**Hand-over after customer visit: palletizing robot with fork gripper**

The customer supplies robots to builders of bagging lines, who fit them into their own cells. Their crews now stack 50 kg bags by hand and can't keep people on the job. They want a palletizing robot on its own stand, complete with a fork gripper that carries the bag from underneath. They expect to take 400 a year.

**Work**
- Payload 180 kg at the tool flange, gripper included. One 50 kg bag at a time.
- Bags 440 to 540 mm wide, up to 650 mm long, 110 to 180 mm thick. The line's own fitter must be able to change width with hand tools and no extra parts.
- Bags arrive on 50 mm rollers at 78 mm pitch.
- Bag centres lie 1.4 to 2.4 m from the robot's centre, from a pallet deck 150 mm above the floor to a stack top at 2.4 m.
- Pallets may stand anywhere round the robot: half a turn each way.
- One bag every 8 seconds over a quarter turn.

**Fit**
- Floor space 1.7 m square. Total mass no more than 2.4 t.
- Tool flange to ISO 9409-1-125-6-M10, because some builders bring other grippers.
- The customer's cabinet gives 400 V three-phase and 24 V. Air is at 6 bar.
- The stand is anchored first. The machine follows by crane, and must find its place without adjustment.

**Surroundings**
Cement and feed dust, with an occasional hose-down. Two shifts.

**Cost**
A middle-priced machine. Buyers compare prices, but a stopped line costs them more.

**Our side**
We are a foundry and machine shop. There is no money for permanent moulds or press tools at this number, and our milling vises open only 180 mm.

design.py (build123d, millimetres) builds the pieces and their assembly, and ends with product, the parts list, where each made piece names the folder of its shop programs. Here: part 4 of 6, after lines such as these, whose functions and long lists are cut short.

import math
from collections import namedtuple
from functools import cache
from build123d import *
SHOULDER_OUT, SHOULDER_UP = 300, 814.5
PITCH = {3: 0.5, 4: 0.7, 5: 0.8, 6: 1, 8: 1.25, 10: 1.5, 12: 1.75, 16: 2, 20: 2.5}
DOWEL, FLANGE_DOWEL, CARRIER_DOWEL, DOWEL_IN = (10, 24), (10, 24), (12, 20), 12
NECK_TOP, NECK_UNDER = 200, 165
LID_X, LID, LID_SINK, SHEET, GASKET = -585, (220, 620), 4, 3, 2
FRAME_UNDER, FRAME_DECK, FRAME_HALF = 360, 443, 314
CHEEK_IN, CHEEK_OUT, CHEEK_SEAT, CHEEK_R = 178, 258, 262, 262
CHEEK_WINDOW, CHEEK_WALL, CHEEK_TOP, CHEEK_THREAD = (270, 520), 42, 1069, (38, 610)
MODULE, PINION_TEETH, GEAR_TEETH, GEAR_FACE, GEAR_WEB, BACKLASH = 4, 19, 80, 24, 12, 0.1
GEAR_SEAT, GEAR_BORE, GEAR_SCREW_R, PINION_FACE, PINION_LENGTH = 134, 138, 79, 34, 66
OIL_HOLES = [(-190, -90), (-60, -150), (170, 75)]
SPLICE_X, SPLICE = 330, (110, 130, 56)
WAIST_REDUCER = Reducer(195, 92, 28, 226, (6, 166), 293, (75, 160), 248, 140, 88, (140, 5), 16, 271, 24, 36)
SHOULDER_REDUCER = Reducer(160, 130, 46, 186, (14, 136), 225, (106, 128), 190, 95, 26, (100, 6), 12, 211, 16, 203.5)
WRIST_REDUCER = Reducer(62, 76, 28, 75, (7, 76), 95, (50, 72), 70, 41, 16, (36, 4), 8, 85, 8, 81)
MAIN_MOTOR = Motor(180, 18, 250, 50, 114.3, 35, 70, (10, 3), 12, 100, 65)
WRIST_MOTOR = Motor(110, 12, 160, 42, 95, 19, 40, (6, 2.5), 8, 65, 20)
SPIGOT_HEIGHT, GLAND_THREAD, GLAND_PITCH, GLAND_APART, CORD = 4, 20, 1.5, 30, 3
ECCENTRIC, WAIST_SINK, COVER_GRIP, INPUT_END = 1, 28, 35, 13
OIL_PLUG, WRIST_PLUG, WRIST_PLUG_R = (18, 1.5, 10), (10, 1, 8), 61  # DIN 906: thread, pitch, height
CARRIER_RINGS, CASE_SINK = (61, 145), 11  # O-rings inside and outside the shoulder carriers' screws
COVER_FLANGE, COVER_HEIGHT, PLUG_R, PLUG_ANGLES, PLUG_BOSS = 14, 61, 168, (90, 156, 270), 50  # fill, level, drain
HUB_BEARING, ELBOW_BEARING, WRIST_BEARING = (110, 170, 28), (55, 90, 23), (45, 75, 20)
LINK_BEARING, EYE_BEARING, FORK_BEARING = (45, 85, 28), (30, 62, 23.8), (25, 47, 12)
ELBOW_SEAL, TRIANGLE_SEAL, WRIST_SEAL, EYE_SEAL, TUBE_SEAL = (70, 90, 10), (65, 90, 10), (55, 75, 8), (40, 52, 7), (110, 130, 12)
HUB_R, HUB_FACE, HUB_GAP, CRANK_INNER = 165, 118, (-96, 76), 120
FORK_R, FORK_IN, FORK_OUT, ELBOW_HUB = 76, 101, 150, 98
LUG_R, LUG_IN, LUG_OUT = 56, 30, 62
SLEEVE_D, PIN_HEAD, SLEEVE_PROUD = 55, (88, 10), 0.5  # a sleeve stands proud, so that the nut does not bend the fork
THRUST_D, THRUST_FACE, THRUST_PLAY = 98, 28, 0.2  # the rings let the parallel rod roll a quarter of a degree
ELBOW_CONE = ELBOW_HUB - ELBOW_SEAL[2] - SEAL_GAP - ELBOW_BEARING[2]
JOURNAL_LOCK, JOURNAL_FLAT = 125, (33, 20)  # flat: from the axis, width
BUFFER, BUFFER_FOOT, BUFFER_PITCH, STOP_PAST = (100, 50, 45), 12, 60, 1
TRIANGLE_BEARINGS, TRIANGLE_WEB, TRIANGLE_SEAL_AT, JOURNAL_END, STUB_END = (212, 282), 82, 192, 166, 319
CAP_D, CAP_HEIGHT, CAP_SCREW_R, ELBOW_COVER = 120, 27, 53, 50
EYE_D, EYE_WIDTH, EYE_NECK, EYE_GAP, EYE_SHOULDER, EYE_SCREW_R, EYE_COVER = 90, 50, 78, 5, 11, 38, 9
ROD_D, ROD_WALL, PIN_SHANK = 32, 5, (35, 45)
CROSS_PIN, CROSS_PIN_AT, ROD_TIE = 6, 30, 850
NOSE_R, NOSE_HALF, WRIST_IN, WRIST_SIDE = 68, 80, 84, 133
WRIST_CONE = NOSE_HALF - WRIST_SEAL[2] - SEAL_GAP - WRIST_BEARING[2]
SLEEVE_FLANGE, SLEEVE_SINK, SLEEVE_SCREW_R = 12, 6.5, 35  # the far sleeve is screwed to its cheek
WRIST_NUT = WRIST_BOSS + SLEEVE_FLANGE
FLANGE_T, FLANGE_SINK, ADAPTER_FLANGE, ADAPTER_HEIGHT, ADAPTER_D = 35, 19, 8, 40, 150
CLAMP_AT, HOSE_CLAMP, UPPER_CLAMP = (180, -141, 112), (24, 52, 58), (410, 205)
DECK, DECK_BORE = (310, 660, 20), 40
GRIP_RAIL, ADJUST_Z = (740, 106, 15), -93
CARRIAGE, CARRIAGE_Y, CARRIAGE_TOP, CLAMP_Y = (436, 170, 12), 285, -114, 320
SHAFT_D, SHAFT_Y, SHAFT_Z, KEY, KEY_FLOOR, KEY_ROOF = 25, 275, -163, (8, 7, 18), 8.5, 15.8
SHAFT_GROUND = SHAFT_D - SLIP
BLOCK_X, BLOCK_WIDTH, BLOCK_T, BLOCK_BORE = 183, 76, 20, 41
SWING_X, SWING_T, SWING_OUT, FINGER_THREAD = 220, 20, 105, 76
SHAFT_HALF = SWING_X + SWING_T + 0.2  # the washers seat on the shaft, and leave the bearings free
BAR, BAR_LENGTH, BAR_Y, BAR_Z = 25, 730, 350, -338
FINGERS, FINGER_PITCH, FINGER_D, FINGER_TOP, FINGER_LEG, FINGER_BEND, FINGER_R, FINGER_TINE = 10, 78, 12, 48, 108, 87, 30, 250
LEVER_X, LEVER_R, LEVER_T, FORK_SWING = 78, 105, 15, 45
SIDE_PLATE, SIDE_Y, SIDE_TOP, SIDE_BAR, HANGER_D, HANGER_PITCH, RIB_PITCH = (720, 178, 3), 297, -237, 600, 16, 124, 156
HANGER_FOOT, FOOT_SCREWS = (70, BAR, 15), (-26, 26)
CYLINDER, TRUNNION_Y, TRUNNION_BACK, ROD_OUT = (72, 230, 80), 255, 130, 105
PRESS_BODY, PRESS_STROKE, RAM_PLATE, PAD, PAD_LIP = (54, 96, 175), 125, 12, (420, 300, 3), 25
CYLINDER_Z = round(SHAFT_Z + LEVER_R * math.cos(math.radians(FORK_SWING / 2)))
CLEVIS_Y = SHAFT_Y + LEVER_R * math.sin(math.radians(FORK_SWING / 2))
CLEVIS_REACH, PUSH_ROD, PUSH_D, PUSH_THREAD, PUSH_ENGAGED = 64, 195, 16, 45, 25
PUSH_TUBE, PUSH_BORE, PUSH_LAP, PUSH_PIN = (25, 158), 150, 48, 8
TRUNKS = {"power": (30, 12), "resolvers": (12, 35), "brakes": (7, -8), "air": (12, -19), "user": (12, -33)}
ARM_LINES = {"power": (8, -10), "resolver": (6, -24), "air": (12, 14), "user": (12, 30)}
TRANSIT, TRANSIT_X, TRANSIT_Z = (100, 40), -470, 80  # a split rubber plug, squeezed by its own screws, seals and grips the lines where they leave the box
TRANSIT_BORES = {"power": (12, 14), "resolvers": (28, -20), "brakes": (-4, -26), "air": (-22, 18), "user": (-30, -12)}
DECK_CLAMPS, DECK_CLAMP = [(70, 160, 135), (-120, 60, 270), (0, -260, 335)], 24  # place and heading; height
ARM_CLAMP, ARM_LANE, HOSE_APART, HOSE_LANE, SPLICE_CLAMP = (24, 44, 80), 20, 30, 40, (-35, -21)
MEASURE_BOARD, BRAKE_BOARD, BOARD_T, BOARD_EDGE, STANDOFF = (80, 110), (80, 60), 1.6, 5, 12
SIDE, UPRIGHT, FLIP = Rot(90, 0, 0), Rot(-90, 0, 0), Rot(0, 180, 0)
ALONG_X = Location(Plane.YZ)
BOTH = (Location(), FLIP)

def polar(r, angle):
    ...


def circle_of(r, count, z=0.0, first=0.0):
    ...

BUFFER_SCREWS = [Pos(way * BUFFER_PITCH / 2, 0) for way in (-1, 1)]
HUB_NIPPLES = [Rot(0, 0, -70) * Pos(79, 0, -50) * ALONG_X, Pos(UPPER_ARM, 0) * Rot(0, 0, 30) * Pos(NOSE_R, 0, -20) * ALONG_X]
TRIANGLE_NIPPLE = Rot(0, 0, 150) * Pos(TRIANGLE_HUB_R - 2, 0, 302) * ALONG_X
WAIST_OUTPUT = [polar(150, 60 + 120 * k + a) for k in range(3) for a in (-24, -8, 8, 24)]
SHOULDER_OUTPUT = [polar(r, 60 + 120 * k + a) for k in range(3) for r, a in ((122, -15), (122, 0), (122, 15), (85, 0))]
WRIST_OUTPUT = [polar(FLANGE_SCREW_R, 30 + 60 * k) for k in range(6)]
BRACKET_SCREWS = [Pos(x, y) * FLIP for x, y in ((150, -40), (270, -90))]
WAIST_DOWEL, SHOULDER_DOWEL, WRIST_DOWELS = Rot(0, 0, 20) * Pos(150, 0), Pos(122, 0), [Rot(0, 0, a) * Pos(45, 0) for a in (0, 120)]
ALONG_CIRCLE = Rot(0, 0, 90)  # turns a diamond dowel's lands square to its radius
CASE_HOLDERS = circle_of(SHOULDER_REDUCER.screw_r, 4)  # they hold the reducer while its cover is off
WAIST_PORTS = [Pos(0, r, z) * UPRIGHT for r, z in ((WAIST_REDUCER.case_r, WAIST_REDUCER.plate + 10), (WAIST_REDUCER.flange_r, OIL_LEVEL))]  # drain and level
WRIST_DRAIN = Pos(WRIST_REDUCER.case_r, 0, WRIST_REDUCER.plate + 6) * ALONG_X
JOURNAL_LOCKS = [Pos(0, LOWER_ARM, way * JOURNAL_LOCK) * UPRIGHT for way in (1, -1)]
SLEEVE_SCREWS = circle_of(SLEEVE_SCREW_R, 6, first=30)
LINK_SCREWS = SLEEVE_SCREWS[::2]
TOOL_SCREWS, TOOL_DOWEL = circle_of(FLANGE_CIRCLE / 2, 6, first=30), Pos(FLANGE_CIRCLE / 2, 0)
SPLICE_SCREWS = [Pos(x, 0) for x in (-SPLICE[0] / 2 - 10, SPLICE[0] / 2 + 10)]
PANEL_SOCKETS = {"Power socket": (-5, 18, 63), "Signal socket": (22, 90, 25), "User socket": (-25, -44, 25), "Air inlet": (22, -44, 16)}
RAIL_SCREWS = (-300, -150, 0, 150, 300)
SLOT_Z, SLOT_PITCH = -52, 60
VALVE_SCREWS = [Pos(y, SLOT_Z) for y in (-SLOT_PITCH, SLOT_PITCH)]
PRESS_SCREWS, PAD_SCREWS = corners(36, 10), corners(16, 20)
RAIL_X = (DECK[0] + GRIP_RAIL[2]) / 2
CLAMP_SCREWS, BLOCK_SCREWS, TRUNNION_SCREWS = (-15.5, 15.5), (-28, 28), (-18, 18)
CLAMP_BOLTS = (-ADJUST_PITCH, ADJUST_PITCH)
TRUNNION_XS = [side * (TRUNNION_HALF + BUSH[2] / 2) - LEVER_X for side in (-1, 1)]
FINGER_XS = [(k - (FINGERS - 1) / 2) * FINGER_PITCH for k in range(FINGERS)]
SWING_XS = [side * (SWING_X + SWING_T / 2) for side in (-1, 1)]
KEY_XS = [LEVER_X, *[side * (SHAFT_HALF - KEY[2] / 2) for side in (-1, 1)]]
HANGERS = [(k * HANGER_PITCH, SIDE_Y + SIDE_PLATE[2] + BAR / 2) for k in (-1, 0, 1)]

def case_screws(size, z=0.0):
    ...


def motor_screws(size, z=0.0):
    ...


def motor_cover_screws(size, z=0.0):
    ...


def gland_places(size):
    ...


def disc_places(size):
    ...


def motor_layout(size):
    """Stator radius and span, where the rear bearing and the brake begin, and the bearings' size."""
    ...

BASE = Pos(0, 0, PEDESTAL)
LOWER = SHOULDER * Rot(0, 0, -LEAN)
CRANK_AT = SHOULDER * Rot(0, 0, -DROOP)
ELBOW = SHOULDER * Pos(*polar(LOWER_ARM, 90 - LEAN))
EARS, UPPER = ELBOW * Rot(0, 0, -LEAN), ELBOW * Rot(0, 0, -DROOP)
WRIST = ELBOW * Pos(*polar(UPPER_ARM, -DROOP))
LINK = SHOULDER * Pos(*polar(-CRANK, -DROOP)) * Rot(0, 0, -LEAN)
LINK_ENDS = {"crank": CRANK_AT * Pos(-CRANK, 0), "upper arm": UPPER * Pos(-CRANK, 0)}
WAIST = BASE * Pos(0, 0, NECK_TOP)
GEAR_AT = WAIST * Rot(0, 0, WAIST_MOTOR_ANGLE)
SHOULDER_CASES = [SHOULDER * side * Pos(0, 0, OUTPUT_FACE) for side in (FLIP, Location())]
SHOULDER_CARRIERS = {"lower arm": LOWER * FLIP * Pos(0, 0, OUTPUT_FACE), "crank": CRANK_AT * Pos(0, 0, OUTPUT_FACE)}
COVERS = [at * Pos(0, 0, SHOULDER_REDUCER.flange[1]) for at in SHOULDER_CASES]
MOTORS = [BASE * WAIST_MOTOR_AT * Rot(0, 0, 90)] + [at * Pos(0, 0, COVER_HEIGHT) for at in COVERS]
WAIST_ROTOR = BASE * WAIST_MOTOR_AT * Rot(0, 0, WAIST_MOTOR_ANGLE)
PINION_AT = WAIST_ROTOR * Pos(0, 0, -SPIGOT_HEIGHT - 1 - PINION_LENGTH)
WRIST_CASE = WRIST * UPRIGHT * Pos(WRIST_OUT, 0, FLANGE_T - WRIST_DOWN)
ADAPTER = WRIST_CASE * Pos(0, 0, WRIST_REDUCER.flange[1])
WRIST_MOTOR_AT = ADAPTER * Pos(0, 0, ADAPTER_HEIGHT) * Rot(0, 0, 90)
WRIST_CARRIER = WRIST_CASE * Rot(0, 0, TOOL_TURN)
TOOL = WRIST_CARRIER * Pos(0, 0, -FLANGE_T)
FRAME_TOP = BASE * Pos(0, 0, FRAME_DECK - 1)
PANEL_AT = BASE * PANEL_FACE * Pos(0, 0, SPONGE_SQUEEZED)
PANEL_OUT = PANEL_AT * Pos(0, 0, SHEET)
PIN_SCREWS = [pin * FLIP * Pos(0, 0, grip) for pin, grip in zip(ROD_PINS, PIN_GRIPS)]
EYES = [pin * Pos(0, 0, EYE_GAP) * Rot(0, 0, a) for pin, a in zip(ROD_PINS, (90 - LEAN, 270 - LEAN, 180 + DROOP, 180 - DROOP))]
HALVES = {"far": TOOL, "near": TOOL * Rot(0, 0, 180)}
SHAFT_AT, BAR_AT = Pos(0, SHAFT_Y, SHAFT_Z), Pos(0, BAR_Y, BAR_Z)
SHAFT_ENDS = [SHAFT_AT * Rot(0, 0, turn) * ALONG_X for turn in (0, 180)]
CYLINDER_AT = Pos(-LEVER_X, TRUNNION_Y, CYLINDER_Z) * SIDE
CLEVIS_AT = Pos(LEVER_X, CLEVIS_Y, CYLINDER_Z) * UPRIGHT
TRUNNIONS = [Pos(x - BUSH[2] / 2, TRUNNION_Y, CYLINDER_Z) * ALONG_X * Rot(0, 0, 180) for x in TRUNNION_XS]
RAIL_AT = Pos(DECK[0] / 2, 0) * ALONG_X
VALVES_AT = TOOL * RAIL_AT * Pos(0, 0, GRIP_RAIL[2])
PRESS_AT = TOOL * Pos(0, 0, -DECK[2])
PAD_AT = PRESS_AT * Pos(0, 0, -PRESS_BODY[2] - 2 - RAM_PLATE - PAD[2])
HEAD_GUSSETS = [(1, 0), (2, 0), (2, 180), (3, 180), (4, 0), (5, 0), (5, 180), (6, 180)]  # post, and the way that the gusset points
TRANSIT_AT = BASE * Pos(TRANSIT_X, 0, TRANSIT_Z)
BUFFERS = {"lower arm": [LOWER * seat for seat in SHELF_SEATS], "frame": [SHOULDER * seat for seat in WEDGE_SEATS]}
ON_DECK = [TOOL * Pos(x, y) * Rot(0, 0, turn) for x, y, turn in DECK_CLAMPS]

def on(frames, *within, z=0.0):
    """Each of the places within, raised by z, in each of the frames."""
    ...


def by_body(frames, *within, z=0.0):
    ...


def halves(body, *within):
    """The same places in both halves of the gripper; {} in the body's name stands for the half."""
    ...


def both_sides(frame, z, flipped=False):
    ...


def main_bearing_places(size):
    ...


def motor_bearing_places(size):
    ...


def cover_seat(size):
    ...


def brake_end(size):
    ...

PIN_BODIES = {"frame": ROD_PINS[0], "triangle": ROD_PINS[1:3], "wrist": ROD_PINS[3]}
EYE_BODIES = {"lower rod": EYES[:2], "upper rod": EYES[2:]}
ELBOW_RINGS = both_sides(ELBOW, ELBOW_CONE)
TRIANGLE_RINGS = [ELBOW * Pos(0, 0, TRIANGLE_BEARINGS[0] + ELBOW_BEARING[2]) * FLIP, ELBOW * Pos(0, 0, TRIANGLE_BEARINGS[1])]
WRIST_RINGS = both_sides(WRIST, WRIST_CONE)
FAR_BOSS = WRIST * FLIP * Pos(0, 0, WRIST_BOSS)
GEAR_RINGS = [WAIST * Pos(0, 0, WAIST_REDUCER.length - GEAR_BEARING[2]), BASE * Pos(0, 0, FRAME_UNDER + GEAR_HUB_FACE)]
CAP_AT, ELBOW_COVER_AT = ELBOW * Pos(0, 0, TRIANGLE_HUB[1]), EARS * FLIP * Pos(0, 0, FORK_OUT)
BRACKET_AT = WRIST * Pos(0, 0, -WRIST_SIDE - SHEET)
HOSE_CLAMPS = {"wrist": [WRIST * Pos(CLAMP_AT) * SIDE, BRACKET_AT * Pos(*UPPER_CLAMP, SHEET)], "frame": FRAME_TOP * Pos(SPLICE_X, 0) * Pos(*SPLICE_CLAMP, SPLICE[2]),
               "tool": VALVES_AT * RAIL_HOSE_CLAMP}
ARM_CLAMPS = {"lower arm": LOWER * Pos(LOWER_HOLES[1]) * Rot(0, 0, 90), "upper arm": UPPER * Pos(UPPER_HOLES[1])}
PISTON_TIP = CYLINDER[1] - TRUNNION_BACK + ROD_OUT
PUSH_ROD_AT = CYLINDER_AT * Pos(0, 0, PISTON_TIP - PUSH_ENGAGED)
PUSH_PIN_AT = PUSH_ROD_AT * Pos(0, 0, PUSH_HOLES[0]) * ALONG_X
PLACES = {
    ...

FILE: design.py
    "Waist main bearing": {"frame": on(WAIST, *main_bearing_places(WAIST_REDUCER))},
    "Waist oil seal": {"frame": on(WAIST, z=WAIST_REDUCER.case[0])},
    "Waist input gear": {"waist gear": [GEAR_AT]},
    "Waist input bearing outer": {"base": GEAR_RINGS[:1]},
    "Waist input bearing inner": {"waist gear": GEAR_RINGS[:1]},
    "Gear bearing outer": {"frame": GEAR_RINGS[1:]},
    "Gear bearing inner": {"waist gear": GEAR_RINGS[1:]},
    "Waist O-ring": {"frame": on(WAIST, z=WAIST_REDUCER.flange[1] - 1.2)},
    "Centre gear": {"waist gear": on(GEAR_AT, z=GEAR_SEAT)},
    "Gear screw": {"waist gear": on(GEAR_AT, *circle_of(GEAR_SCREW_R, 6, GEAR_SEAT + GEAR_WEB))},
    "Base screw": {"base": [BASE * Pos(x, y, NECK_UNDER) * FLIP for x, y in WAIST_OUTPUT]},
    "Waist screw": {"frame": on(on(WAIST, *case_screws(WAIST_REDUCER, WAIST_REDUCER.flange[0] + WAIST_SINK)), FLIP)},
    "Frame": {"frame": [BASE * SIDE]},
    "Tube seal": {"frame": on(FRAME_TOP, z=-TUBE_SEAL[2])},
    "Oil plug": {"frame": [FRAME_TOP * Pos(x, y) for x, y in OIL_HOLES] + on(COVERS, *[Pos(*polar(PLUG_R, a)) for a in PLUG_ANGLES[:2]], z=PLUG_BOSS) + on(WAIST, *WAIST_PORTS)},
    "Drain valve": {"frame": on(COVERS, Pos(polar(PLUG_R, PLUG_ANGLES[2])), z=PLUG_BOSS)},
    "Splice box": {"frame": [FRAME_TOP * Pos(SPLICE_X, 0)]},
    "Splice screw": {"frame": on(FRAME_TOP * Pos(SPLICE_X, 0), *SPLICE_SCREWS, z=5)},
    "Motor housing": {"frame": MOTORS},
    "Motor stator": {"frame": MOTORS},
    "Motor rotor": {"waist rotor": [WAIST_ROTOR], "lower rotor": MOTORS[1:2], "crank rotor": MOTORS[2:]},
    "Motor bearing": {"frame": on(MOTORS, *motor_bearing_places(MAIN_MOTOR))},
    "Motor brake": {"frame": on(MOTORS, z=motor_layout(MAIN_MOTOR)[4])},
    "Motor resolver": {"frame": on(MOTORS, z=brake_end(MAIN_MOTOR))},
    "Motor O-ring": {"frame": on(MOTORS, z=1.2)},
    "Motor screw": {"frame": on(MOTORS, *motor_screws(MAIN_MOTOR, MAIN_MOTOR.flange))},
    "Motor gasket": {"frame": on(MOTORS, z=MAIN_MOTOR.length)},
    "Motor cover": {"frame": on(MOTORS, z=cover_seat(MAIN_MOTOR))},
    "Motor cover screw": {"frame": on(MOTORS, *motor_cover_screws(MAIN_MOTOR, cover_seat(MAIN_MOTOR) + COVER_GRIP)), "wrist": on(WRIST_MOTOR_AT, *motor_cover_screws(WRIST_MOTOR, cover_seat(WRIST_MOTOR) + COVER_GRIP))},
    "Gland": {"frame": on(MOTORS, *gland_places(MAIN_MOTOR), z=cover_seat(MAIN_MOTOR)), "wrist": on(WRIST_MOTOR_AT, *gland_places(WRIST_MOTOR), z=cover_seat(WRIST_MOTOR))},
    "Pinion": {"waist rotor": [PINION_AT]},
    "Pinion washer": {"waist rotor": [PINION_AT * FLIP]},
    "Pinion screw": {"waist rotor": on(PINION_AT * FLIP, z=4)},
    "Shoulder carrier": by_body(SHOULDER_CARRIERS),
    "Shoulder case": {"frame": SHOULDER_CASES},
    "Shoulder disc": by_body(SHOULDER_CARRIERS, *disc_places(SHOULDER_REDUCER)),
    "Shoulder eccentric": by_body(SHOULDER_CARRIERS, *circle_of(SHOULDER_REDUCER.crank_r, 3)),
    "Shoulder main bearing": {"frame": on(SHOULDER_CASES, *main_bearing_places(SHOULDER_REDUCER))},
    "Shoulder oil seal": {"frame": on(SHOULDER_CASES, z=SHOULDER_REDUCER.case[0])},
    "Shoulder input gear": {"lower rotor": MOTORS[1:2], "crank rotor": MOTORS[2:]},
    "Input screw": by_body({"lower rotor": MOTORS[1], "crank rotor": MOTORS[2]}, FLIP, z=-MAIN_MOTOR.shaft_length - INPUT_END),
    "Shoulder O-ring": {"frame": on(COVERS, z=-1.2)},
    "Carrier dowel": {"base": on(WAIST, WAIST_DOWEL * ALONG_CIRCLE), **by_body(SHOULDER_CARRIERS, SHOULDER_DOWEL * ALONG_CIRCLE)},
    "Pilot O-ring": by_body(SHOULDER_CARRIERS, z=1.2),
    "Carrier O-ring": by_body(SHOULDER_CARRIERS, z=1.2),
    "Case screw": {"frame": on(COVERS, *CASE_HOLDERS, z=-CASE_SINK)},
    "Carrier screw": by_body(SHOULDER_CARRIERS, *[Pos(x, y) for x, y in SHOULDER_OUTPUT], z=SHOULDER_REDUCER.length),
    "Reducer cover": {"frame": COVERS},
    "Ring screw": {"frame": on(COVERS, *case_screws(SHOULDER_REDUCER, COVER_FLANGE))},
    "Lower arm": {"lower arm": [LOWER]},
    "Buffer": by_body(BUFFERS),
    "Buffer screw": by_body(BUFFERS, *BUFFER_SCREWS, z=BUFFER_FOOT),
    "Hub bearing outer": {"lower arm": on(LOWER, z=HUB_FACE - HUB_BEARING[2])},
    "Hub bearing inner": {"crank": on(LOWER, z=HUB_FACE - HUB_BEARING[2])},
    "Crank": {"crank": [CRANK_AT]},
    "Parallel rod": {"parallel rod": [LINK]},
    "Link bearing outer": {"parallel rod": on(list(LINK_ENDS.values()), z=-LINK_BEARING[2] / 2)},
    "Link bearing inner": by_body(LINK_ENDS, z=-LINK_BEARING[2] / 2),
    "Thrust ring": by_body(LINK_ENDS, *BOTH),
    "Link sleeve": by_body(LINK_ENDS, FLIP, z=-THRUST_FACE),
    "Link pin": by_body(LINK_ENDS),
    "Link screw": by_body(LINK_ENDS, *LINK_SCREWS, z=LUG_OUT + PIN_HEAD[1] - SLEEVE_SINK),
    "Nut KM9": {**by_body(LINK_ENDS, FLIP, z=-LUG_OUT - SLEEVE_PROUD), "wrist": on(WRIST, FLIP, z=-WRIST_NUT)},
    "Upper arm": {"upper arm": [UPPER]},
    "Elbow bearing outer": {"upper arm": ELBOW_RINGS, "triangle": TRIANGLE_RINGS},
    "Elbow bearing inner": {"lower arm": ELBOW_RINGS + TRIANGLE_RINGS},
    "Elbow seal": {"upper arm": both_sides(ELBOW, ELBOW_HUB, True)},
    "Grease nipple": {"upper arm": on(UPPER, *HUB_NIPPLES), "triangle": [ELBOW * TRIANGLE_NIPPLE]},
    "Elbow spacer": {"lower arm": on(ELBOW, z=-ELBOW_CONE)},
    "Stub journal": {"lower arm": [EARS]},
    "Elbow journal": {"lower arm": [EARS * FLIP]},
    "Journal screw": {"lower arm": on(on(LOWER, *JOURNAL_LOCKS), z=JOURNAL_FLAT[0] + 20)},
    "Nut KM14": {"lower arm": both_sides(ELBOW, FORK_OUT)},
    "Nut KM11": {"lower arm": on(TRIANGLE_RINGS[1], z=ELBOW_BEARING[2])},
    "Tie rod": {"lower arm": on(ELBOW, z=STUB_END + 27)},
    "Elbow cover": {"lower arm": [ELBOW_COVER_AT]},
    "Elbow cover screw": {"lower arm": on(ELBOW_COVER_AT, *circle_of(CAP_SCREW_R, 4, ELBOW_COVER, 45))},
    "Triangle": {"triangle": [ELBOW]},
    "Triangle seal": {"triangle": on(ELBOW, z=TRIANGLE_SEAL_AT)},
    "Triangle spacer": {"lower arm": on(ELBOW, z=TRIANGLE_BEARINGS[0] + ELBOW_BEARING[2])},
    "Triangle cap": {"triangle": [CAP_AT]},
    "Cap O-ring": {"triangle": on(CAP_AT, z=-10)},
    "Cap screw": {"triangle": on(CAP_AT, *circle_of(CAP_SCREW_R, 4, CAP_HEIGHT - 7, 45))},
    "Rod pin": by_body(PIN_BODIES),
    "Long pin screw": {"frame": PIN_SCREWS[:1]},
    "Pin screw": {"triangle": PIN_SCREWS[1:3]},
    "Sunk pin screw": {"wrist": PIN_SCREWS[3:]},
    "Rod eye": by_body(EYE_BODIES, z=EYE_WIDTH / 2),
    "Cross pin": by_body(EYE_BODIES, Pos(EYE_NECK + CROSS_PIN_AT, 0), z=(EYE_WIDTH - ROD_D) / 2),
    "Lower rod": {"lower rod": [EYES[0] * Pos(EYE_NECK, 0, EYE_WIDTH / 2) * ALONG_X]},
    "Upper rod": {"upper rod": [EYES[3] * Pos(EYE_NECK, 0, EYE_WIDTH / 2) * ALONG_X]},
    "Eye seal": by_body(EYE_BODIES, FLIP, z=EYE_SEAL[2]),
    "Eye bearing outer": by_body(EYE_BODIES, z=EYE_SHOULDER),
    "Eye bearing inner": by_body(PIN_BODIES, z=EYE_GAP + EYE_SHOULDER),
    "Nut KM6": by_body(PIN_BODIES, z=EYE_GAP + EYE_SHOULDER + EYE_BEARING[2]),
    "Eye cover": by_body(EYE_BODIES, z=EYE_WIDTH),
    "Grease plug": by_body(EYE_BODIES, z=EYE_WIDTH + EYE_COVER),
    "Cable tie": {"upper rod": [EYES[3] * Pos(ROD_TIE, 0, EYE_WIDTH / 2) * ALONG_X]},
    "Eye screw": by_body(EYE_BODIES, *circle_of(EYE_SCREW_R, 4, EYE_WIDTH + EYE_COVER - 4, 45)),
    "Wrist housing": {"wrist": [WRIST]},
    "Wrist bearing outer": {"upper arm": WRIST_RINGS},
    "Wrist bearing inner": {"wrist": WRIST_RINGS},
    "Wrist seal": {"upper arm": both_sides(WRIST, NOSE_HALF, True)},
    "Wrist spacer": {"wrist": on(WRIST, z=-WRIST_CONE)},
    "Wrist sleeve": {"wrist": on(WRIST, z=WRIST_CONE + WRIST_BEARING[2])},
    "Flanged sleeve": {"wrist": [FAR_BOSS]},
    "Sleeve screw": {"wrist": on(FAR_BOSS, *SLEEVE_SCREWS, z=SLEEVE_FLANGE - SLEEVE_SINK)},
    "Wrist shaft": {"wrist": [WRIST]},
    "Cable bracket": {"wrist": [BRACKET_AT]},
    "Bracket screw": {"wrist": on(BRACKET_AT, *BRACKET_SCREWS)},
    "Hose clamp": by_body(HOSE_CLAMPS),
    "Hose clamp nut": {"wrist": [BRACKET_AT * Pos(*UPPER_CLAMP) * FLIP]},
    "Hose clamp screw": by_body(HOSE_CLAMPS, z=HOSE_CLAMP[2]),
    "Motor adapter": {"wrist": [ADAPTER]},
    "Wrist oil plug": {"wrist": on(ADAPTER, *circle_of(WRIST_PLUG_R, 2, ADAPTER_HEIGHT, 90)) + [WRIST_CASE * WRIST_DRAIN]},
    "Wrist carrier": {"tool": [WRIST_CARRIER]},
    "Wrist case": {"wrist": [WRIST_CASE]},
    "Wrist disc": {"tool": on(WRIST_CARRIER, *disc_places(WRIST_REDUCER))},
    "Wrist eccentric": {"tool": on(WRIST_CARRIER, *circle_of(WRIST_REDUCER.crank_r, 3))},
    "Wrist main bearing": {"wrist": on(WRIST_CASE, *main_bearing_places(WRIST_REDUCER))},
    "Wrist oil seal": {"wrist": on(WRIST_CASE, z=WRIST_REDUCER.case[0])},
    "Wrist input gear": {"wrist rotor": [WRIST_MOTOR_AT]},
    "Wrist input screw": {"wrist rotor": on(WRIST_MOTOR_AT, FLIP, z=-WRIST_MOTOR.shaft_length - INPUT_END)},
    "Wrist O-ring": {"wrist": on(ADAPTER, z=-1.2)},
    "Wrist case screw": {"wrist": on(on(WRIST_CASE, *case_screws(WRIST_REDUCER, WRIST_REDUCER.flange[0])), FLIP)},
    "Wrist motor housing": {"wrist": [WRIST_MOTOR_AT]},
    "Wrist stator": {"wrist": [WRIST_MOTOR_AT]},
    "Wrist rotor": {"wrist rotor": [WRIST_MOTOR_AT]},
    "Wrist motor bearing": {"wrist": on(WRIST_MOTOR_AT, *motor_bearing_places(WRIST_MOTOR))},
    "Wrist brake": {"wrist": on(WRIST_MOTOR_AT, z=motor_layout(WRIST_MOTOR)[4])},
    "Wrist resolver": {"wrist": on(WRIST_MOTOR_AT, z=brake_end(WRIST_MOTOR))},
    "Wrist motor O-ring": {"wrist": on(WRIST_MOTOR_AT, z=1.2)},
    "Wrist motor screw": {"wrist": on(WRIST_MOTOR_AT, *motor_screws(WRIST_MOTOR, WRIST_MOTOR.flange))},
    "Wrist motor gasket": {"wrist": on(WRIST_MOTOR_AT, z=WRIST_MOTOR.length)},
    "Wrist motor cover": {"wrist": on(WRIST_MOTOR_AT, z=cover_seat(WRIST_MOTOR))},
    "Tool flange": {"tool": [TOOL]},
    "Flange screw": {"tool": [TOOL * Pos(x, y, FLANGE_SINK) * FLIP for x, y in WRIST_OUTPUT] + on(on(TOOL, *TOOL_SCREWS, z=-DECK[2]), FLIP)},
    "Centring plug": {"tool": [TOOL]},
    "Flange dowel": {"tool": on(on(WRIST_CARRIER, *WRIST_DOWELS), ALONG_CIRCLE)},
    "Dowel": {"tool": on(TOOL, TOOL_DOWEL, z=-13)},
    "Gripper deck": {"tool": [TOOL]},
    "Deck clamp": {"tool": ON_DECK},
    "Deck clamp screw": {"tool": on(ON_DECK, z=DECK_CLAMP)},
    "Gripper rail": halves("tool", RAIL_AT),
    "Rail screw": halves("tool", *[RAIL_AT * Pos(y, -DECK[2] / 2, GRIP_RAIL[2]) for y in RAIL_SCREWS]),
    "Rail clamp": halves("tool", *[Pos(0, CLAMP_Y, CARRIAGE_TOP) * Rot(0, 0, turn) * Pos(RAIL_X, 0) for turn in (0, 180)]),
    "Clamp bolt": halves("tool", *[Pos(0, CLAMP_Y + y, ADJUST_Z) * Rot(0, 0, turn) * Pos(RAIL_X + GRIP_RAIL[2] / 2, 0) * ALONG_X for turn in (0, 180) for y in CLAMP_BOLTS]),
    "Carriage": halves("tool", Pos(0, 0, CARRIAGE_TOP)),
    "Carriage screw": halves("tool", *[Pos(side * RAIL_X + x, CLAMP_Y, CARRIAGE_TOP - CARRIAGE[2]) * FLIP for side in (-1, 1) for x in CLAMP_SCREWS]),
    "Bearing block": halves("tool", *on(SHAFT_ENDS, z=BLOCK_X)),
    "Block screw": halves("tool", *[Pos(side * (BLOCK_X + BLOCK_T / 2), SHAFT_Y + y, CARRIAGE_TOP) for side in (-1, 1) for y in BLOCK_SCREWS]),
    "Fork bearing outer": halves("tool", *on(SHAFT_ENDS, z=BLOCK_X + BLOCK_T - FORK_BEARING[2])),
    "Fork bearing inner": halves("{} fork", *on(SHAFT_ENDS, z=BLOCK_X + BLOCK_T - FORK_BEARING[2])),
    "Fork shaft": halves("{} fork", SHAFT_AT),
    "Key": halves("{} fork", *[SHAFT_AT * Pos(x, 0, KEY_FLOOR) for x in KEY_XS]),
    "Shaft spacer": halves("{} fork", *on(SHAFT_ENDS, z=BLOCK_X + BLOCK_T)),
    "Swing arm": halves("{} fork", *[SHAFT_AT * Pos(x - SWING_T / 2, 0) * ALONG_X for x in SWING_XS[::-1]]),
    "Shaft washer": halves("{} fork", *on(SHAFT_ENDS, z=SHAFT_HALF)),
    "Shaft screw": halves("{} fork", *on(SHAFT_ENDS, z=SHAFT_HALF + 3)),
    "Fork lever": halves("{} fork", SHAFT_AT * Pos(LEVER_X - LEVER_T / 2, 0) * ALONG_X),
    "Lever set screw": halves("{} fork", SHAFT_AT * Pos(LEVER_X, 0, -SHAFT_GROUND / 2 - 10) * FLIP),
    "Bush": {**halves("{} fork", CLEVIS_AT * Pos(-LEVER_T / 2, 0) * ALONG_X), **halves("tool", *TRUNNIONS)},
    "Finger bar": halves("{} fork", BAR_AT),
    "Bar screw": halves("{} fork", *[Pos(x, SHAFT_Y + SWING_OUT, BAR_Z) * UPRIGHT for x in SWING_XS]),
    "Finger": halves("{} fork", *[BAR_AT * Pos(x, 0, FINGER_TOP) for x in FINGER_XS]),
    "Finger nut": halves("{} fork", *[BAR_AT * Pos(x, 0) * side * Pos(0, 0, BAR / 2) for side in BOTH for x in FINGER_XS]),
    "Trunnion block": halves("tool", *TRUNNIONS),

    "Trunnion screw": halves("tool", *[Pos(x, TRUNNION_Y + y, CARRIAGE_TOP - CARRIAGE[2]) * FLIP for x in TRUNNION_XS for y in TRUNNION_SCREWS]),
    "Cylinder barrel": halves("{} barrel", CYLINDER_AT),
    "Cylinder piston": halves("{} piston", CYLINDER_AT),
    "Push rod": halves("{} piston", PUSH_ROD_AT),
    "Push tube": halves("{} piston", PUSH_ROD_AT * Pos(0, 0, PUSH_ROD - PUSH_LAP)),
    "Width screw": halves("{} piston", PUSH_PIN_AT * FLIP * Pos(0, 0, PUSH_TUBE[0] / 2)),
    "Width nut": halves("{} piston", PUSH_PIN_AT * Pos(0, 0, PUSH_TUBE[0] / 2)),
    "Push rod nut": halves("{} piston", CYLINDER_AT * Pos(0, 0, PISTON_TIP), CYLINDER_AT * Pos(0, 0, TRUNNION_Y + CLEVIS_Y - CLEVIS_REACH) * FLIP),
    "Clevis": halves("{other} piston", CLEVIS_AT),
    "Clevis pin": halves("{other} piston", CLEVIS_AT * FLIP * ALONG_X),
    "Clevis clip": halves("{other} piston", CLEVIS_AT * FLIP * ALONG_X * Pos(0, 0, -17.48)),
    "Side plate": halves("tool", Pos(0, SIDE_Y + SIDE_PLATE[2], SIDE_TOP) * SIDE),
    "Side bar": halves("tool", Pos(0, HANGERS[0][1], SIDE_TOP - BAR / 2)),
    "Side rib": halves("tool", *[Pos(k * RIB_PITCH - SHEET / 2, SIDE_Y + SIDE_PLATE[2], SIDE_TOP - BAR) * ALONG_X for k in (-1, 0, 1)]),
    "Hanger foot": halves("tool", *[Pos(x, y, SIDE_TOP + HANGER_FOOT[2] / 2) for x, y in HANGERS]),
    "Foot screw": halves("tool", *[Pos(x + dx, y, SIDE_TOP + HANGER_FOOT[2]) for x, y in HANGERS for dx in FOOT_SCREWS]),
    "Hanger": halves("tool", *[Pos(x, y, CARRIAGE_TOP + 17) for x, y in HANGERS]),
    "Hanger nut": halves("tool", *[Pos(x, y) * at for at in (Pos(0, 0, SIDE_TOP + HANGER_FOOT[2]), Pos(0, 0, CARRIAGE_TOP - CARRIAGE[2]) * FLIP, Pos(0, 0, CARRIAGE_TOP)) for x, y in HANGERS]),
    "Press cylinder": {"tool": [PRESS_AT]},
    "Press ram": {"pad": [PRESS_AT]},
    "Press screw": {"tool": on(on(PRESS_AT, *PRESS_SCREWS, z=-10), FLIP)},
    "Press pad": {"pad": [PAD_AT]},
    "Pad screw": {"pad": on(on(PAD_AT, *PAD_SCREWS), FLIP)},
    "Valve block": {"tool": [VALVES_AT]},
    "Valve screw": {"tool": on(VALVES_AT, *VALVE_SCREWS, z=20)},
}


def places(name):
    return [at for group in PLACES[name].values() for at in group]


def copies(name, *numbers):
    return [f"{name}-{k}" for k in numbers or range(1, len(places(name)) + 1)]


def bodies():
    found = {}
    for name, groups in PLACES.items():
        for copy, body in zip(copies(name), [body for body, group in groups.items() for _ in group]):
            found.setdefault(body, []).append(copy)
    return found


def point(frame, *at):
    return [round(v, 3) for v in (frame * Pos(*at or (0, 0))).position]


def heading(frame, *way):
    return [round(v, 6) for v in ((frame * Pos(*way)).position - frame.position).normalized()]


# ---------------------------------------------------------------- materials and bought units

WHITE, BLACK, RED, ALUMINIUM = "#d9d6c5 paint", "#151515 paint", "#a81c24 paint", "aluminium"
# The iron is EN-GJS-500-7, the A356 is T6, and 42CrMo4 is bought quenched and tempered, but soft for the fingers
IRON, A356, AL, S235, STAINLESS = "ductile iron", "aluminium A356", "aluminium 6061-T6", "mild steel S235", "stainless steel 304"
S355, ALLOY = "structural steel S355", "alloy steel 42CrMo4"
# these units are sized to the housings, the payload and the speeds
WAIST_UNIT = "hollow cycloidal reducer, flange 586, 36:1, 4900 N m rated, 12000 peak, with main bearings"
SHOULDER_UNIT = "cycloidal reducer, flange 450, 203.5:1, 7000 N m rated, 17500 peak, with main bearings"
WRIST_UNIT = "cycloidal reducer, flange 190, 81:1, 600 N m rated, 1500 peak, with main bearings"
MAIN_SERVO = "AC servo motor 400 V 6.5 kW, 42 N m continuous up to 1500 rpm, 100 N m peak, 4500 rpm at most, with 24 V brake and resolver"
WRIST_SERVO = "AC servo motor 400 V 1.6 kW, 6 N m at standstill, 18 N m peak, 4500 rpm, with 24 V brake and resolver"
FORK_CYLINDER = "pneumatic cylinder 63 x 80 with trunnion and two magnetic switches, 6 bar"
PRESS_UNIT = "guided pneumatic cylinder 32 x 125 with two magnetic switches, 6 bar"


def made(folder, material, finish, threads=None):
    return {"folder": folder, "material": material, "finish": finish, **({"threads": threads} if threads else {})}


def bought(name, finish=None, grams=None, material=None, threads=None):
    return {key: value for key, value in dict(bought=name, finish=finish, grams=grams, material=material, threads=threads).items() if value}


def thread(d, pitch, z0, z1, male=False):
    return [{"male": male, "d": d, "pitch": pitch, "from": [0, 0, z0], "to": [0, 0, z1]}]


def threads(d, mouths, depth, pitch=None):
    return [{"male": False, "d": d, "pitch": pitch or PITCH[d], "from": point(at), "to": point(at, 0, 0, depth)} for at in mouths]


def seal(size, grams):
    return bought("radial lip seal DIN 3760 {}x{}x{}".format(*size), "black rubber", grams, "rubber NBR")


def screw_plug(size, grams):
    return bought("taper screw plug DIN 906 M{}x{}".format(*size), "zinc steel", grams, threads=thread(*size[:2], 0, -size[2], True))


def slotted_nut(name, size, grams):
    return bought(f"slotted lock nut DIN 981 {name}", "steel", grams, threads=thread(*size[:2], 0, size[3]))


# ---------------------------------------------------------------- joins
# Cap screws are class 12.9 and studs 8.8. All screws, studs and slotted nuts take thread-locking compound, which also seals the carrier screws; it is not listed

def joins():
    def pairs(how, first, second):
        return [[a, b, how] for a, b in zip(first, second * len(first) if len(second) == 1 else second)]

    welds = [(copies("Sill", 1, 1, 2, 2), copies("Floor beam", 1, 2, 1, 2)), (copies("Beam cap"), copies("Floor beam", 1, 1, 2, 2)),
             (copies("Anchor plate"), copies("Floor beam", 1, 1, 2, 2)), (copies("Anchor plate"), copies("Sill", 1, 2, 1, 2)), (copies("Post"), copies("Sill", 1, 1, 1, 2, 2, 2)),
             (copies("Gusset"), sorted(copies("Post") * 2) + copies("Post", *[post for post, _ in HEAD_GUSSETS])),
             (copies("Gusset"), sorted(copies("Sill") * 6) + copies("Near top plate") * 4 + copies("Top plate") * 4),
             (copies("Side rail"), copies("Post", 1, 2, 4, 5) * 2), (copies("Side rail"), copies("Post", 2, 3, 5, 6) * 2),
             (copies("Cross rail"), copies("Post", 1, 2, 3) * 2), (copies("Cross rail"), copies("Post", 4, 5, 6) * 2), (copies("Post"), copies("Near top plate") * 3 + copies("Top plate") * 3),
             (copies("Tail beam"), copies("Post", 1, 4)), (copies("Tail cap"), copies("Tail beam")), (copies("Rod eye"), copies("Lower rod", 1, 1) + copies("Upper rod", 1, 1)),
             (copies("Side plate"), copies("Side bar")), (copies("Side rib"), sorted(copies("Side plate") * 3)), (copies("Side rib"), sorted(copies("Side bar") * 3))]
    presses = [(copies("Standoff"), ["Connector panel-1"]), (["Tube seal-1"], ["Frame-1"]), (["Dowel-1"], ["Gripper deck-1"]), (copies("Flange dowel"), ["Tool flange-1"]),
               (copies("Carrier dowel"), ["Base-1", "Lower arm-1", "Crank-1"]), (["Guide pin-1", "Diamond pin-1"], ["Near top plate-1", "Top plate-1"]),
               (["Side plug-1", "Outlet plug-1", "Cable transit-1", "Stop pin-1"], ["Base-1"]), (["Gear bearing outer-1"], ["Frame-1"]),
               (copies("Link pin") + copies("Link sleeve"), ["Crank-1", "Upper arm-1"] * 2), (copies("Cross pin"), copies("Rod eye")),
               (copies("Rod pin"), ["Frame-1", "Triangle-1", "Triangle-1", "Wrist housing-1"]), (copies("Eye seal"), copies("Rod eye")),
               (["Hub bearing outer-1"], ["Lower arm-1"]), (copies("Link bearing outer"), ["Parallel rod-1"]),
               (copies("Elbow bearing outer", 1, 2) + copies("Elbow seal") + copies("Wrist bearing outer") + copies("Wrist seal"), ["Upper arm-1"]),
               (["Triangle seal-1", *copies("Elbow bearing outer", 3, 4)], ["Triangle-1"]),
               (copies("Fork bearing outer"), copies("Bearing block")), (copies("Bush"), copies("Fork lever") + copies("Trunnion block"))]
    # MIG fillet welds on pedestal and rods, TIG on the stainless side plates
    kinds = (("weld", welds), ("press", presses), ("tie", [(["Cable tie-1"], ["Upper rod-1"])]))
    return [join for how, listed in kinds for pair in listed for join in pairs(how, *pair)]


# ---------------------------------------------------------------- order of assembly
# Painting the weldments, laying the harness into its split clamps and filling the oil have no steps

ABOVE, BELOW, NEAR, FAR, AHEAD, BEHIND = [0, 0, 1], [0, 0, -1], [0, -1, 0], [0, 1, 0], [1, 0, 0], [-1, 0, 0]


def bring(names, way, travel):
    return [{"put": names if isinstance(names, list) else [names], "from": way, "travel": travel}]


def fit(name, travel, *numbers):
    """Copies come in along their own axes; a negative travel brings them from the other end."""
    ways = {}
    for k in numbers or range(1, len(places(name)) + 1):
        ways.setdefault(tuple(heading(places(name)[k - 1], 0, 0, travel)), []).append(f"{name}-{k}")
    return [step for way, names in ways.items() for step in bring(names, list(way), abs(travel))]


def fit_bearing(name, travel, *numbers):
    return [step for k in numbers for step in bring([f"{name} outer-{k}", f"{name} inner-{k}"], heading(places(f"{name} outer")[k - 1], 0, 0, travel), abs(travel))]


def group(name, first, *steps):
    return [{"group": name, "steps": [{"put": first if isinstance(first, list) else [first]}, *[step for some in steps for step in some]]}]


def share(k, count):
    """The numbers of the k-th set of so many copies."""
    return range(count * (k - 1) + 1, count * k + 1)


def reducer_parts(name, k=1):
    return [copy for part, count in (("case", 1), ("carrier", 1), ("disc", 2), ("eccentric", 3), ("main bearing", 2), ("oil seal", 1)) for copy in copies(f"{name} {part}", *share(k, count))]


def motor_parts(k):
    return [f"Motor {part}-{k}" for part in ("housing", "stator", "rotor", "brake", "resolver")] + copies("Motor bearing", *share(k, 2))


def earth_steps(*numbers):
    return [step for name in ("Earth lug", "Earth washer", "Earth screw") for step in fit(name, 20, *numbers)]


def link_pin_steps(k):
    return fit("Link pin", 150, k) + fit("Link screw", 30, *share(k, 3)) + fit("Link sleeve", 60, k) + fit("Nut KM9", 30, k)


def pedestal_steps():
    return [[{"put": ["Floor beam-1"]}], bring(copies("Sill"), AHEAD, 50), bring("Floor beam-2", AHEAD, 50), fit("Beam cap", 20), bring(copies("Anchor plate"), ABOVE, 100), bring(copies("Post"), ABOVE, 50),
            bring(copies("Gusset")[:12], ABOVE, 900), *[bring(copies(rail, *share(k, count)), ABOVE, 750) for k in (1, 2) for rail, count in (("Side rail", 4), ("Cross rail", 3))],
            bring(copies("Gusset")[12:], ABOVE, 100), bring(["Near top plate-1", "Top plate-1"], ABOVE, 50),
            bring(copies("Tail beam"), BEHIND, 50), fit("Tail cap", 20), fit("Guide pin", 40), fit("Diamond pin", 40), fit("Anchor", 40), fit("Washer M20", 60, 1, 2, 3, 4), fit("Nut M20", 60, 1, 2, 3, 4)]


def waist_steps():
    return [group("waist reducer", reducer_parts("Waist") + [f"Waist input {part}-1" for part in ("gear", "bearing outer", "bearing inner")],
                  fit("Oil plug", 30, 8, 9), fit("Waist O-ring", 40), fit("Centre gear", 70), fit("Gear screw", 80)),
            group("base", "Base-1", fit("Carrier dowel", 30, 1), fit("Block plug", 30), fit("Side plug", 20), fit("Outlet plug", 20), bring("Stop lever-1", ABOVE, 120), fit("Stop pin", -80),
                  [{"put": ["Cable transit-1"], "path": [[-80, 0, 0], [0, 0, 200]]}], earth_steps(2, 3, 4)),
            group("cable tube", "Cable tube-1", fit("Tube O-ring", 260)),
            group("column", "Frame-1", fit("Rod pin", 60, 1), fit("Long pin screw", 110), fit("Buffer", 30, *share(2, 4)), fit("Buffer screw", 60, *share(2, 8)),
                  fit_bearing("Gear bearing", -120, 1), bring("@waist reducer", BELOW, 120), fit("Waist screw", 190),
                  bring("@cable tube", BELOW, 280), bring("@base", BELOW, 100), fit("Base screw", 240), fit("Earth washer", 180, 6, 7), fit("Tube screw", 200),
                  fit("Bottom plate", -100), fit("Bottom screw", 30), fit("Tube seal", 40), fit("Oil plug", 30, 1, 2, 3),
                  fit("Splice box", 700), fit("Splice screw", 70), fit("Hose clamp", 700, 3), fit("Hose clamp screw", 90, 3)),
            fit("Base stud", 60), bring("@column", ABOVE, 200), earth_steps(5),
            [{"put": copies(name, *share(k, 2)), "path": [[0, 0, 110], [0, side * 600, 0]]} for name in ("Washer M20", "Nut M20") for k, side in ((3, -1), (4, 1))],
            group("motor 1", motor_parts(1), fit("Motor O-ring", -90, 1), fit("Pinion", -80), fit("Pinion washer", 20), fit("Pinion screw", 40)),
            bring("@motor 1", ABOVE, 800), fit("Motor screw", 290, *share(1, 4))]


def shoulder_steps():
    steps = [group("parallel rod", "Parallel rod-1", fit_bearing("Link bearing", 60, 1, 2), fit("Thrust ring", 30)),
             group("crank", "Crank-1", fit("Carrier dowel", 30, 3)),
             group("lower arm", "Lower arm-1", fit("Carrier dowel", 30, 2), fit_bearing("Hub bearing", 50, 1), fit("Buffer", 30, *share(1, 4)), fit("Buffer screw", 60, *share(1, 8)),
                   bring("Arm clamp-1", heading(LOWER, 0, -1, 0), 420), fit("Arm clamp screw", 90, 1),
                   bring("@crank", NEAR, 250), bring("@parallel rod", BEHIND, 200), link_pin_steps(1)),
             *[group(f"shoulder reducer {k}", reducer_parts("Shoulder", k), fit("Pilot O-ring", -20, k), fit("Carrier O-ring", -20, k)) for k in (1, 2)],
             bring("@shoulder reducer 1", FAR, 160), fit("Case screw", 60, *share(1, 4)), [{"put": ["@lower arm"], "path": [[0, DOWEL_IN - CARRIER_DOWEL[1] - 3, 0], [0, 0, 500]]}],
             bring("@shoulder reducer 2", NEAR, 220), fit("Case screw", 60, *share(2, 4)),
             fit("Carrier screw", 200), fit("Shoulder O-ring", 80), fit("Reducer cover", 80), fit("Ring screw", 110), fit("Oil plug", 30, 4, 5, 6, 7), fit("Drain valve", 30)]
    for k, way in ((2, FAR), (3, NEAR)):
        steps += [group(f"motor {k}", motor_parts(k), fit("Motor O-ring", -90, k), fit("Shoulder input gear", -80, k - 1), fit("Input screw", 40, k - 1)),
                  bring(f"@motor {k}", way, 100), fit("Motor screw", 290, *share(k, 4))]
    return steps + [fit("Motor gasket", 30), fit("Motor cover", 30), fit("Motor cover screw", 70, *share(1, 12)), fit("Gland", 20, *share(1, 6))]


def elbow_steps():
    return [group("upper arm", "Upper arm-1", [{"put": ["Arm clamp-2"], "path": [[112 * v for v in heading(UPPER, 1, 0, 0)], [0, -170, 0]]}], fit("Arm clamp screw", 70, 2),
                  fit_bearing("Elbow bearing", 50, 2), fit("Elbow spacer", 180), fit_bearing("Elbow bearing", 50, 1), fit("Elbow seal", -30),
                  fit_bearing("Wrist bearing", 50, 2), fit("Wrist spacer", 160), fit_bearing("Wrist bearing", 50, 1), fit("Wrist seal", -30), fit("Grease nipple", 20, 1, 2)),
            bring("@upper arm", ABOVE, 300), fit("Stub journal", 110), fit("Elbow journal", 110), fit("Tie rod", 560), fit("Washer M20", 50, 9, 10), fit("Nut M20", 50, 9, 10),
            fit("Nut KM14", 210), fit("Journal screw", 60), link_pin_steps(2)]


def levelling_steps():
    rods = [group(rod, f"{rod}-1", *[bring(f"Rod eye-{e}", heading(EYES[e - 1], -1, 0, 0), 55) for e in share(k, 2)], fit("Cross pin", 40, *share(k, 2)),
                  fit("Eye seal", 20, *share(k, 2)), fit_bearing("Eye bearing", 50, *share(k, 2)))
            for k, rod in ((1, "Lower rod"), (2, "Upper rod"))]
    return [*rods, bring("@Upper rod", NEAR, 70),
            group("triangle", "Triangle-1", fit_bearing("Elbow bearing", 100, 3), fit("Triangle seal", -60), fit("Grease nipple", 20, 3), fit("Rod pin", 60, 2, 3), fit("Pin screw", 80)),
            bring("@triangle", NEAR, 210), fit("Triangle spacer", 130), fit_bearing("Elbow bearing", 80, 4), fit("Nut KM11", 60),
            group("cap", "Triangle cap-1", fit("Cap O-ring", -20)), bring("@cap", NEAR, 60), fit("Cap screw", 50), fit("Elbow cover", 60), fit("Elbow cover screw", 70),
            bring("@Lower rod", NEAR, 70), fit("Nut KM6", 30), fit("Eye cover", 25), fit("Eye screw", 20), fit("Grease plug", 15), [{"put": ["Cable tie-1"], "in_place": "tied"}]]


def wrist_steps():
    return [group("wrist reducer", reducer_parts("Wrist"), fit("Wrist O-ring", 50), fit("Wrist oil plug", 30, 3)), group("tool flange", "Tool flange-1", fit("Flange dowel", 30)),
             group("motor 4", [*[f"Wrist {part}-1" for part in ("motor housing", "stator", "rotor", "brake", "resolver")], *copies("Wrist motor bearing")], fit("Wrist motor O-ring", -60),
                   fit("Wrist input gear", -50), fit("Wrist input screw", 30)),
             group("wrist", "Wrist housing-1", fit("Rod pin", 60, 4), fit("Sunk pin screw", 60),
                   fit("Motor adapter", -70), bring("@wrist reducer", BELOW, 80), fit("Wrist case screw", 110), bring("@tool flange", BELOW, 20),
                   fit("Flange screw", 70, *share(1, 6)), bring("@motor 4", ABOVE, 480), fit("Wrist motor screw", 190), fit("Wrist motor gasket", 30), fit("Wrist motor cover", 30),
                   fit("Motor cover screw", 60, *share(4, 4)), fit("Gland", 20, 7, 8), fit("Wrist oil plug", 30, 1, 2),
                   fit("Cable bracket", -30), fit("Bracket screw", 30), fit("Hose clamp", 120, 1, 2), fit("Hose clamp screw", 90, 1, 2), fit("Hose clamp nut", 30)),
             bring("@wrist", heading(UPPER, 1, 0, 0), 200), fit("Wrist sleeve", 90), fit("Flanged sleeve", 90), fit("Sleeve screw", 40), fit("Wrist shaft", 340), fit("Nut KM9", 30, 3)]


def panel_steps():
    return [group("panel", "Connector panel-1", fit("Standoff", -20), *[fit(name, 40) for name in (*PANEL_SOCKETS, "Brake button", "Panel nut M63", "Panel nut M25", "Panel nut M16")],
                  fit("Button guard", 20), fit("Guard screw", 40), fit("Earth screw", 20, 1), fit("Earth lug", 20, 1), fit("Earth washer", 20, 1), fit("Earth nut", 20),
                  fit("Measurement board", 30), fit("Brake board", 30), fit("Battery", 30), fit("Board screw", 30)),
            fit("Panel gasket", 20), bring("@panel", heading(PANEL_AT, 0, 0, 1), 30), fit("Lid gasket", 20), fit("Lid", 20), fit("Cover screw", 20)]


def gripper_steps():
    steps = []
    for k, (half, frame) in enumerate(HALVES.items(), 1):
        ends, out, (middle_key, *end_keys) = share(k, 2), heading(frame, 0, 1, 0), share(k, 3)
        steps += [group(f"{half} shaft", f"Fork shaft-{k}", fit("Key", 15, middle_key), fit("Fork lever", 190, k), fit("Bush", 25, k), fit("Lever set screw", 25, k), fit("Bearing block", 70, *ends),
                        fit_bearing("Fork bearing", 60, *ends), fit("Shaft spacer", 50, *ends), fit("Key", 15, *end_keys), fit("Swing arm", 30, ends[0]), fit("Swing arm", -30, ends[1]),
                        fit("Shaft washer", 10, *ends), fit("Shaft screw", 25, *ends)),
                  group(f"{half} cylinder", [f"Cylinder barrel-{k}", f"Cylinder piston-{k}"], fit("Push rod", 40, k), fit("Push rod nut", 200, ends[0]),
                        fit("Push tube", 60, k), fit("Width screw", 50, k), fit("Width nut", 20, k), fit("Push rod nut", -60, ends[1]), fit("Clevis", 40, 3 - k),
                        fit("Bush", -25, ends[0] + 2), fit("Bush", 25, ends[1] + 2), fit("Trunnion block", -25, ends[0]), fit("Trunnion block", 25, ends[1])),
                  group(f"{half} side plate", f"Side bar-{k}", fit("Side plate", 20, k), bring(copies("Side rib", *share(k, 3)), out, 40),
                        fit("Hanger foot", 20, *share(k, 3)), fit("Foot screw", 40, *share(k, 6)), fit("Hanger", 40, *share(k, 3)),
                        fit("Hanger nut", 150, *share(3 * k - 2, 3)), fit("Hanger nut", -50, *share(3 * k - 1, 3))),
                  *[group(f"finger {f}", f"Finger-{f}", fit("Finger nut", -80, f + FINGERS * k)) for f in share(k, FINGERS)],
                  group(f"{half} comb", f"Finger bar-{k}", *[bring(f"@finger {f}", BELOW, 80) for f in share(k, FINGERS)], fit("Finger nut", 50, *share(2 * k - 1, FINGERS))),
                  group(f"{half} carriage", f"Carriage-{k}", fit("Rail clamp", 20, *ends), fit("Carriage screw", 40, *share(k, 4)), bring(f"@{half} cylinder", ABOVE, 60), fit("Trunnion screw", 40, *share(k, 4)),
                        bring(f"@{half} shaft", BELOW, 100), fit("Block screw", 70, *share(k, 4)))]
    return steps + [group("gripper", "Gripper rail-1", bring("@far carriage", BELOW, 120), bring("@near carriage", heading(TOOL, 0, -1, 0), 760), fit("Clevis pin", 45),
                          bring("Clevis clip-1", ABOVE, 30), bring("Clevis clip-2", ABOVE, 30), bring("Gripper rail-2", ABOVE, 120), fit("Clamp bolt", 60),
                          bring("@far side plate", BELOW, 280), bring("@near side plate", BELOW, 280),
                          *[[{"put": copies("Hanger nut", *share(3 * k, 3)), "path": [[0, 0, 17.5], [120 * v for v in heading(frame, 0, 1, 0)]]}] for k, frame in enumerate(HALVES.values(), 1)],
                          fit("Gripper deck", 40), fit("Rail screw", 40), fit("Dowel", 30, 1), fit("Centring plug", 30), bring(["Press cylinder-1", "Press ram-1"], BELOW, 420), fit("Press screw", 220),
                          fit("Valve block", 30), fit("Valve screw", 70), fit("Hose clamp", 30, 4), fit("Hose clamp screw", 90, 4), fit("Deck clamp", 30), fit("Deck clamp screw", 50)),
                    bring("@gripper", BELOW, 60), fit("Flange screw", 230, *share(2, 6)), fit("Press pad", -260), fit("Pad screw", 30),
                    *[[{"put": [f"@{half} comb"], "path": [[-16 * v for v in heading(frame, 0, 1, 0)], [0, 0, -150]]}] for half, frame in HALVES.items()], fit("Bar screw", 50)]


def order():
    stages = (pedestal_steps, waist_steps, shoulder_steps, elbow_steps, wrist_steps, levelling_steps, panel_steps, gripper_steps)
    return [step for stage in stages for steps in stage() for step in steps]


# ---------------------------------------------------------------- cables and hoses

INSIDE, ON_BOARD, SOCKET_BACK = PANEL_OUT * FLIP, STANDOFF + BOARD_T, 24
SHEATH, PALE_SHEATH, AIR_LINE, EARTH_WIRE = "black rubber", "light grey plastic", "blue plastic", "green plastic"


def via(body, frame, *points):
    """Stations (x, y, z), or (x, y, z, direction)."""
    return [[body, point(frame, *p[:3]), heading(frame, *p[3]) if len(p) > 3 else None] for p in points]


def clamped(body, frame, y, z):
    """Straight through a clamp, along its x."""
    return via(body, frame, (-15, y, z, AHEAD), (15, y, z, AHEAD))


def cable(d, finish, *runs):
    stations = [station for run in runs for station in run]
    for before, here, after in zip(stations, stations[1:], stations[2:]):
        a, b, c = (Vector(station[1]) for station in (before, here, after))
        here[2] = here[2] or heading(Location(), *((b - a).normalized() + (c - b).normalized()))
    return {"d": d, "finish": finish, "through": stations}


def socket_back(name):
    x, y, _ = PANEL_SOCKETS[name]
    return -x, y, SOCKET_BACK


def board_plug(board, x, y):
    return x, board.position.Y + y, ON_BOARD


def jumper(d, start, end, finish=SHEATH):
    top = [(a + b) / 2 for a, b in zip(start, end)]
    top[2] += min(45, math.dist(start, end) / 2)
    return cable(d, finish, via("base", INSIDE, (*start, ABOVE), top, (*end, BELOW)))


def into_tunnel(start, line):
    return via("base", INSIDE, (*start, ABOVE)) + clamped("base", TRANSIT_AT, *TRANSIT_BORES[line])


def through_waist(start, line):
    """From the panel along the tunnel, and up the cable tube, where it twists."""
    y = TRUNKS[line][1]
    return (into_tunnel(start, line) + via("base", BASE, (-270, y, TRANSIT_Z + 25), (-100, y, TRANSIT_Z - 40, AHEAD), (0, y, 160, ABOVE))
            + via("frame", BASE, (-10, y, FRAME_DECK - 25, ABOVE), (95, y, FRAME_DECK + 80, AHEAD)))


def trunk(start, line):
    d, y = TRUNKS[line]
    return cable(d, SHEATH, through_waist(start, line), via("frame", FRAME_TOP, (SPLICE_X - SPLICE[0] / 2, y, 36, AHEAD)))


def power_terminal(size):
    return -GLAND_APART / 2, -0.26 * size.square, brake_end(size)


def into_motor(body, frame, size, k):
    """Through the first gland to winding and brake, or through the second to the resolver."""
    gland = frame * Pos(0, 0, cover_seat(size)) * gland_places(size)[k]
    end = (0.1 * size.square, -0.15 * size.square, brake_end(size) + round(0.1 * size.length)) if k else power_terminal(size)
    return via(body, gland, (0, 0, 18, BELOW), (0, 0, -4, BELOW)) + via(body, frame, (*end, BELOW))


def earth_tail(body, frame, size):
    """The earth core of the power cable, to the motor's housing."""
    return cable(3, EARTH_WIRE, via(body, frame, (*power_terminal(size), ABOVE), (0.08 * size.square, -0.3 * size.square, size.length + 14, AHEAD), (0.2 * size.square, -0.37 * size.square, size.length, BELOW)))


def main_motor_cables():
    found = []
    for k, d in enumerate((13, 8)):
        x = (k - 0.5) * GLAND_APART
        found.append(cable(d, SHEATH, via("frame", FRAME_TOP, (SPLICE_X - SPLICE[0] / 2, 35 + 15 * k, 14, BEHIND), (120, 100 + 25 * k, 35), (48, 155 + x, 165, ABOVE)),
                           into_motor("frame", MOTORS[0], MAIN_MOTOR, k)))
        for motor, side in ((MOTORS[1], 1), (MOTORS[2], -1)):
            way = via("frame", BASE, (SHOULDER_OUT + 5 - side * x, side * SPLICE[1] / 2, FRAME_DECK + 30, (0, side, 0)), (CHEEK_WINDOW[0] - side * x, side * CHEEK_OUT, CHEEK_WINDOW[1], (0, side, 0)),
                      (SHOULDER_OUT - 12 - side * x, side * 480, CHEEK_WINDOW[1] - 45, (0, side, 0)))
            found.append(cable(d, PALE_SHEATH, way, into_motor("frame", motor, MAIN_MOTOR, k)))
    return found


def through_arms(z):
    """A bow at the shoulder; then two slack turns in each arm, which pay out 220 mm to the elbow and 140 mm to the wrist."""
    lower = [(100 - 6 * k + polar(50, 90 * k)[0], 310 + 66 * k, z + polar(48, 90 * k)[1]) for k in range(9)]
    upper = [(640 + 55 * k, 118 - 8 * k + polar(38, 90 * k)[1], z + polar(25, 90 * k)[0]) for k in range(9)]
    return (via("lower arm", LOWER, (-20, 10, z)) + clamped("lower arm", ARM_CLAMPS["lower arm"], ARM_LANE, z) + via("lower arm", LOWER, *lower, (42, 940, z), (40, 1010, z, FAR), (62, 1090, z))
            + via("upper arm", UPPER, (138, -20, z), (128, 100, z), (200, 165, z)) + clamped("upper arm", ARM_CLAMPS["upper arm"], ARM_LANE, z) + via("upper arm", UPPER, (550, 128, z), *upper))


def to_gripper(socket, line, side):
    """Out under the upper arm and through both clamps on the wrist. Only the 1.1 m that wind round the flange hang free, too short to reach the tines; the rest is clamped to deck and rail."""
    (d, z), hole = ARM_LINES[line], side * HOSE_APART / 2
    (keel, top), lane, high = HOSE_CLAMPS["wrist"], CLAMP_AT[2] + hole, UPPER_CLAMP[1] + hole
    first, second, third = [clamped("tool", clamp, -hole, DECK_CLAMP / 2) for clamp in ON_DECK]
    return cable(d, SHEATH, through_waist(socket_back(socket), line), clamped("frame", HOSE_CLAMPS["frame"], -hole, HOSE_LANE), via("frame", BASE, (365, -z, 600, ABOVE)), through_arms(z),
                 via("upper arm", UPPER, (1170, 15, 0.7 * z), (1262, -72, 0.7 * z)), via("wrist", WRIST, (-5, -105, 0.45 * lane)), clamped("wrist", keel, hole, HOSE_LANE),
                 via("wrist", WRIST, (352 + hole, -132, lane + 8), (420 + hole, 50, lane - 12), (405, high - 10, 50), (340, high, -25)), clamped("wrist", top, hole, HOSE_LANE),
                 via("wrist", WRIST, (535 + hole / 2, 70, -30), (565 + hole / 2, -140, 110)),
                 via("tool", TOOL, (180, hole / 2 - 240, 2 * d), (110 + hole / 2, -150, d), (128 + hole / 2, 50, d)), first,
                 via("tool", TOOL, (-70, 255 + hole / 2, d), (-178 - hole / 2, 215, d), (-140 - hole / 2, 130, d)), second, via("tool", TOOL, (-105 - hole / 2, -150, d)), third,
                 via("tool", TOOL, (150, -295 - hole / 2, d, AHEAD)), clamped("tool", HOSE_CLAMPS["tool"], -hole, HOSE_LANE),
                 via("tool", VALVES_AT, (-97, SLOT_Z - 22 * side, 60, AHEAD), (-57, SLOT_Z - 22 * side, 20, BELOW)))


def wrist_motor_cables():
    return [cable(d, SHEATH, via("frame", FRAME_TOP, (SPLICE_X, -z, SPLICE[2], ABOVE), (SPLICE_X + 25, -z, SPLICE[2] + 100, ABOVE)), through_arms(z),
                  via("upper arm", UPPER, (1150, 38 + 14 * k, z), (1222 - 16 * k, 18 + 14 * k, -80, (1, 0, -3)), (1290, 20 + 14 * k, -165 - 12 * k)),
                  via("wrist", WRIST, (94, 55 + 12 * k, -150), (225, 135 + 12 * k, -112), (340, 160 + 12 * k, -62), (455 + 14 * k, 135, -GLAND_APART * k)),
                  into_motor("wrist", WRIST_MOTOR_AT, WRIST_MOTOR, k)) for k, (d, z) in enumerate((ARM_LINES["power"], ARM_LINES["resolver"]))]


def gripper_lines():
    """Two tubes and the switches' lead to each cylinder, all under the deck."""
    found, x = [], RAIL_X + GRIP_RAIL[2] / 2 + 32
    for k, (d, finish, port, level) in enumerate(((6, AIR_LINE, 175, -45), (4, SHEATH, 205, -150), (6, AIR_LINE, 365, -180))):
        y, z = 8 * k - 8, SLOT_Z + 1 + 6.5 * k
        found += [cable(d, finish, via("tool", TOOL, (x, side * 43, z, (0, side, 0)), (RAIL_X, side * 1.5 * SLOT_PITCH, z, BEHIND), (54 + 6 * k - side * LEVER_X, side * 125, z + 8, (0, side, 0)),
                                       (50 - side * LEVER_X, side * (port - 22), CYLINDER_Z + 35)),
                        via(f"{half} barrel", TOOL, (25 - side * LEVER_X, side * port, CYLINDER_Z + 25, (-1, 0, -1)))) for half, side in (("far", 1), ("near", -1))]
        under_rod = [(LEVER_X, y, -115), (50, y, -75)] * (level > CYLINDER_Z)
        found.append(cable(d, finish, via("tool", TOOL, (x, y, SLOT_Z - 34, BELOW), (RAIL_X, y, -126, BEHIND), *under_rod, (PRESS_BODY[0] / 2, y, level, BEHIND))))
    return found
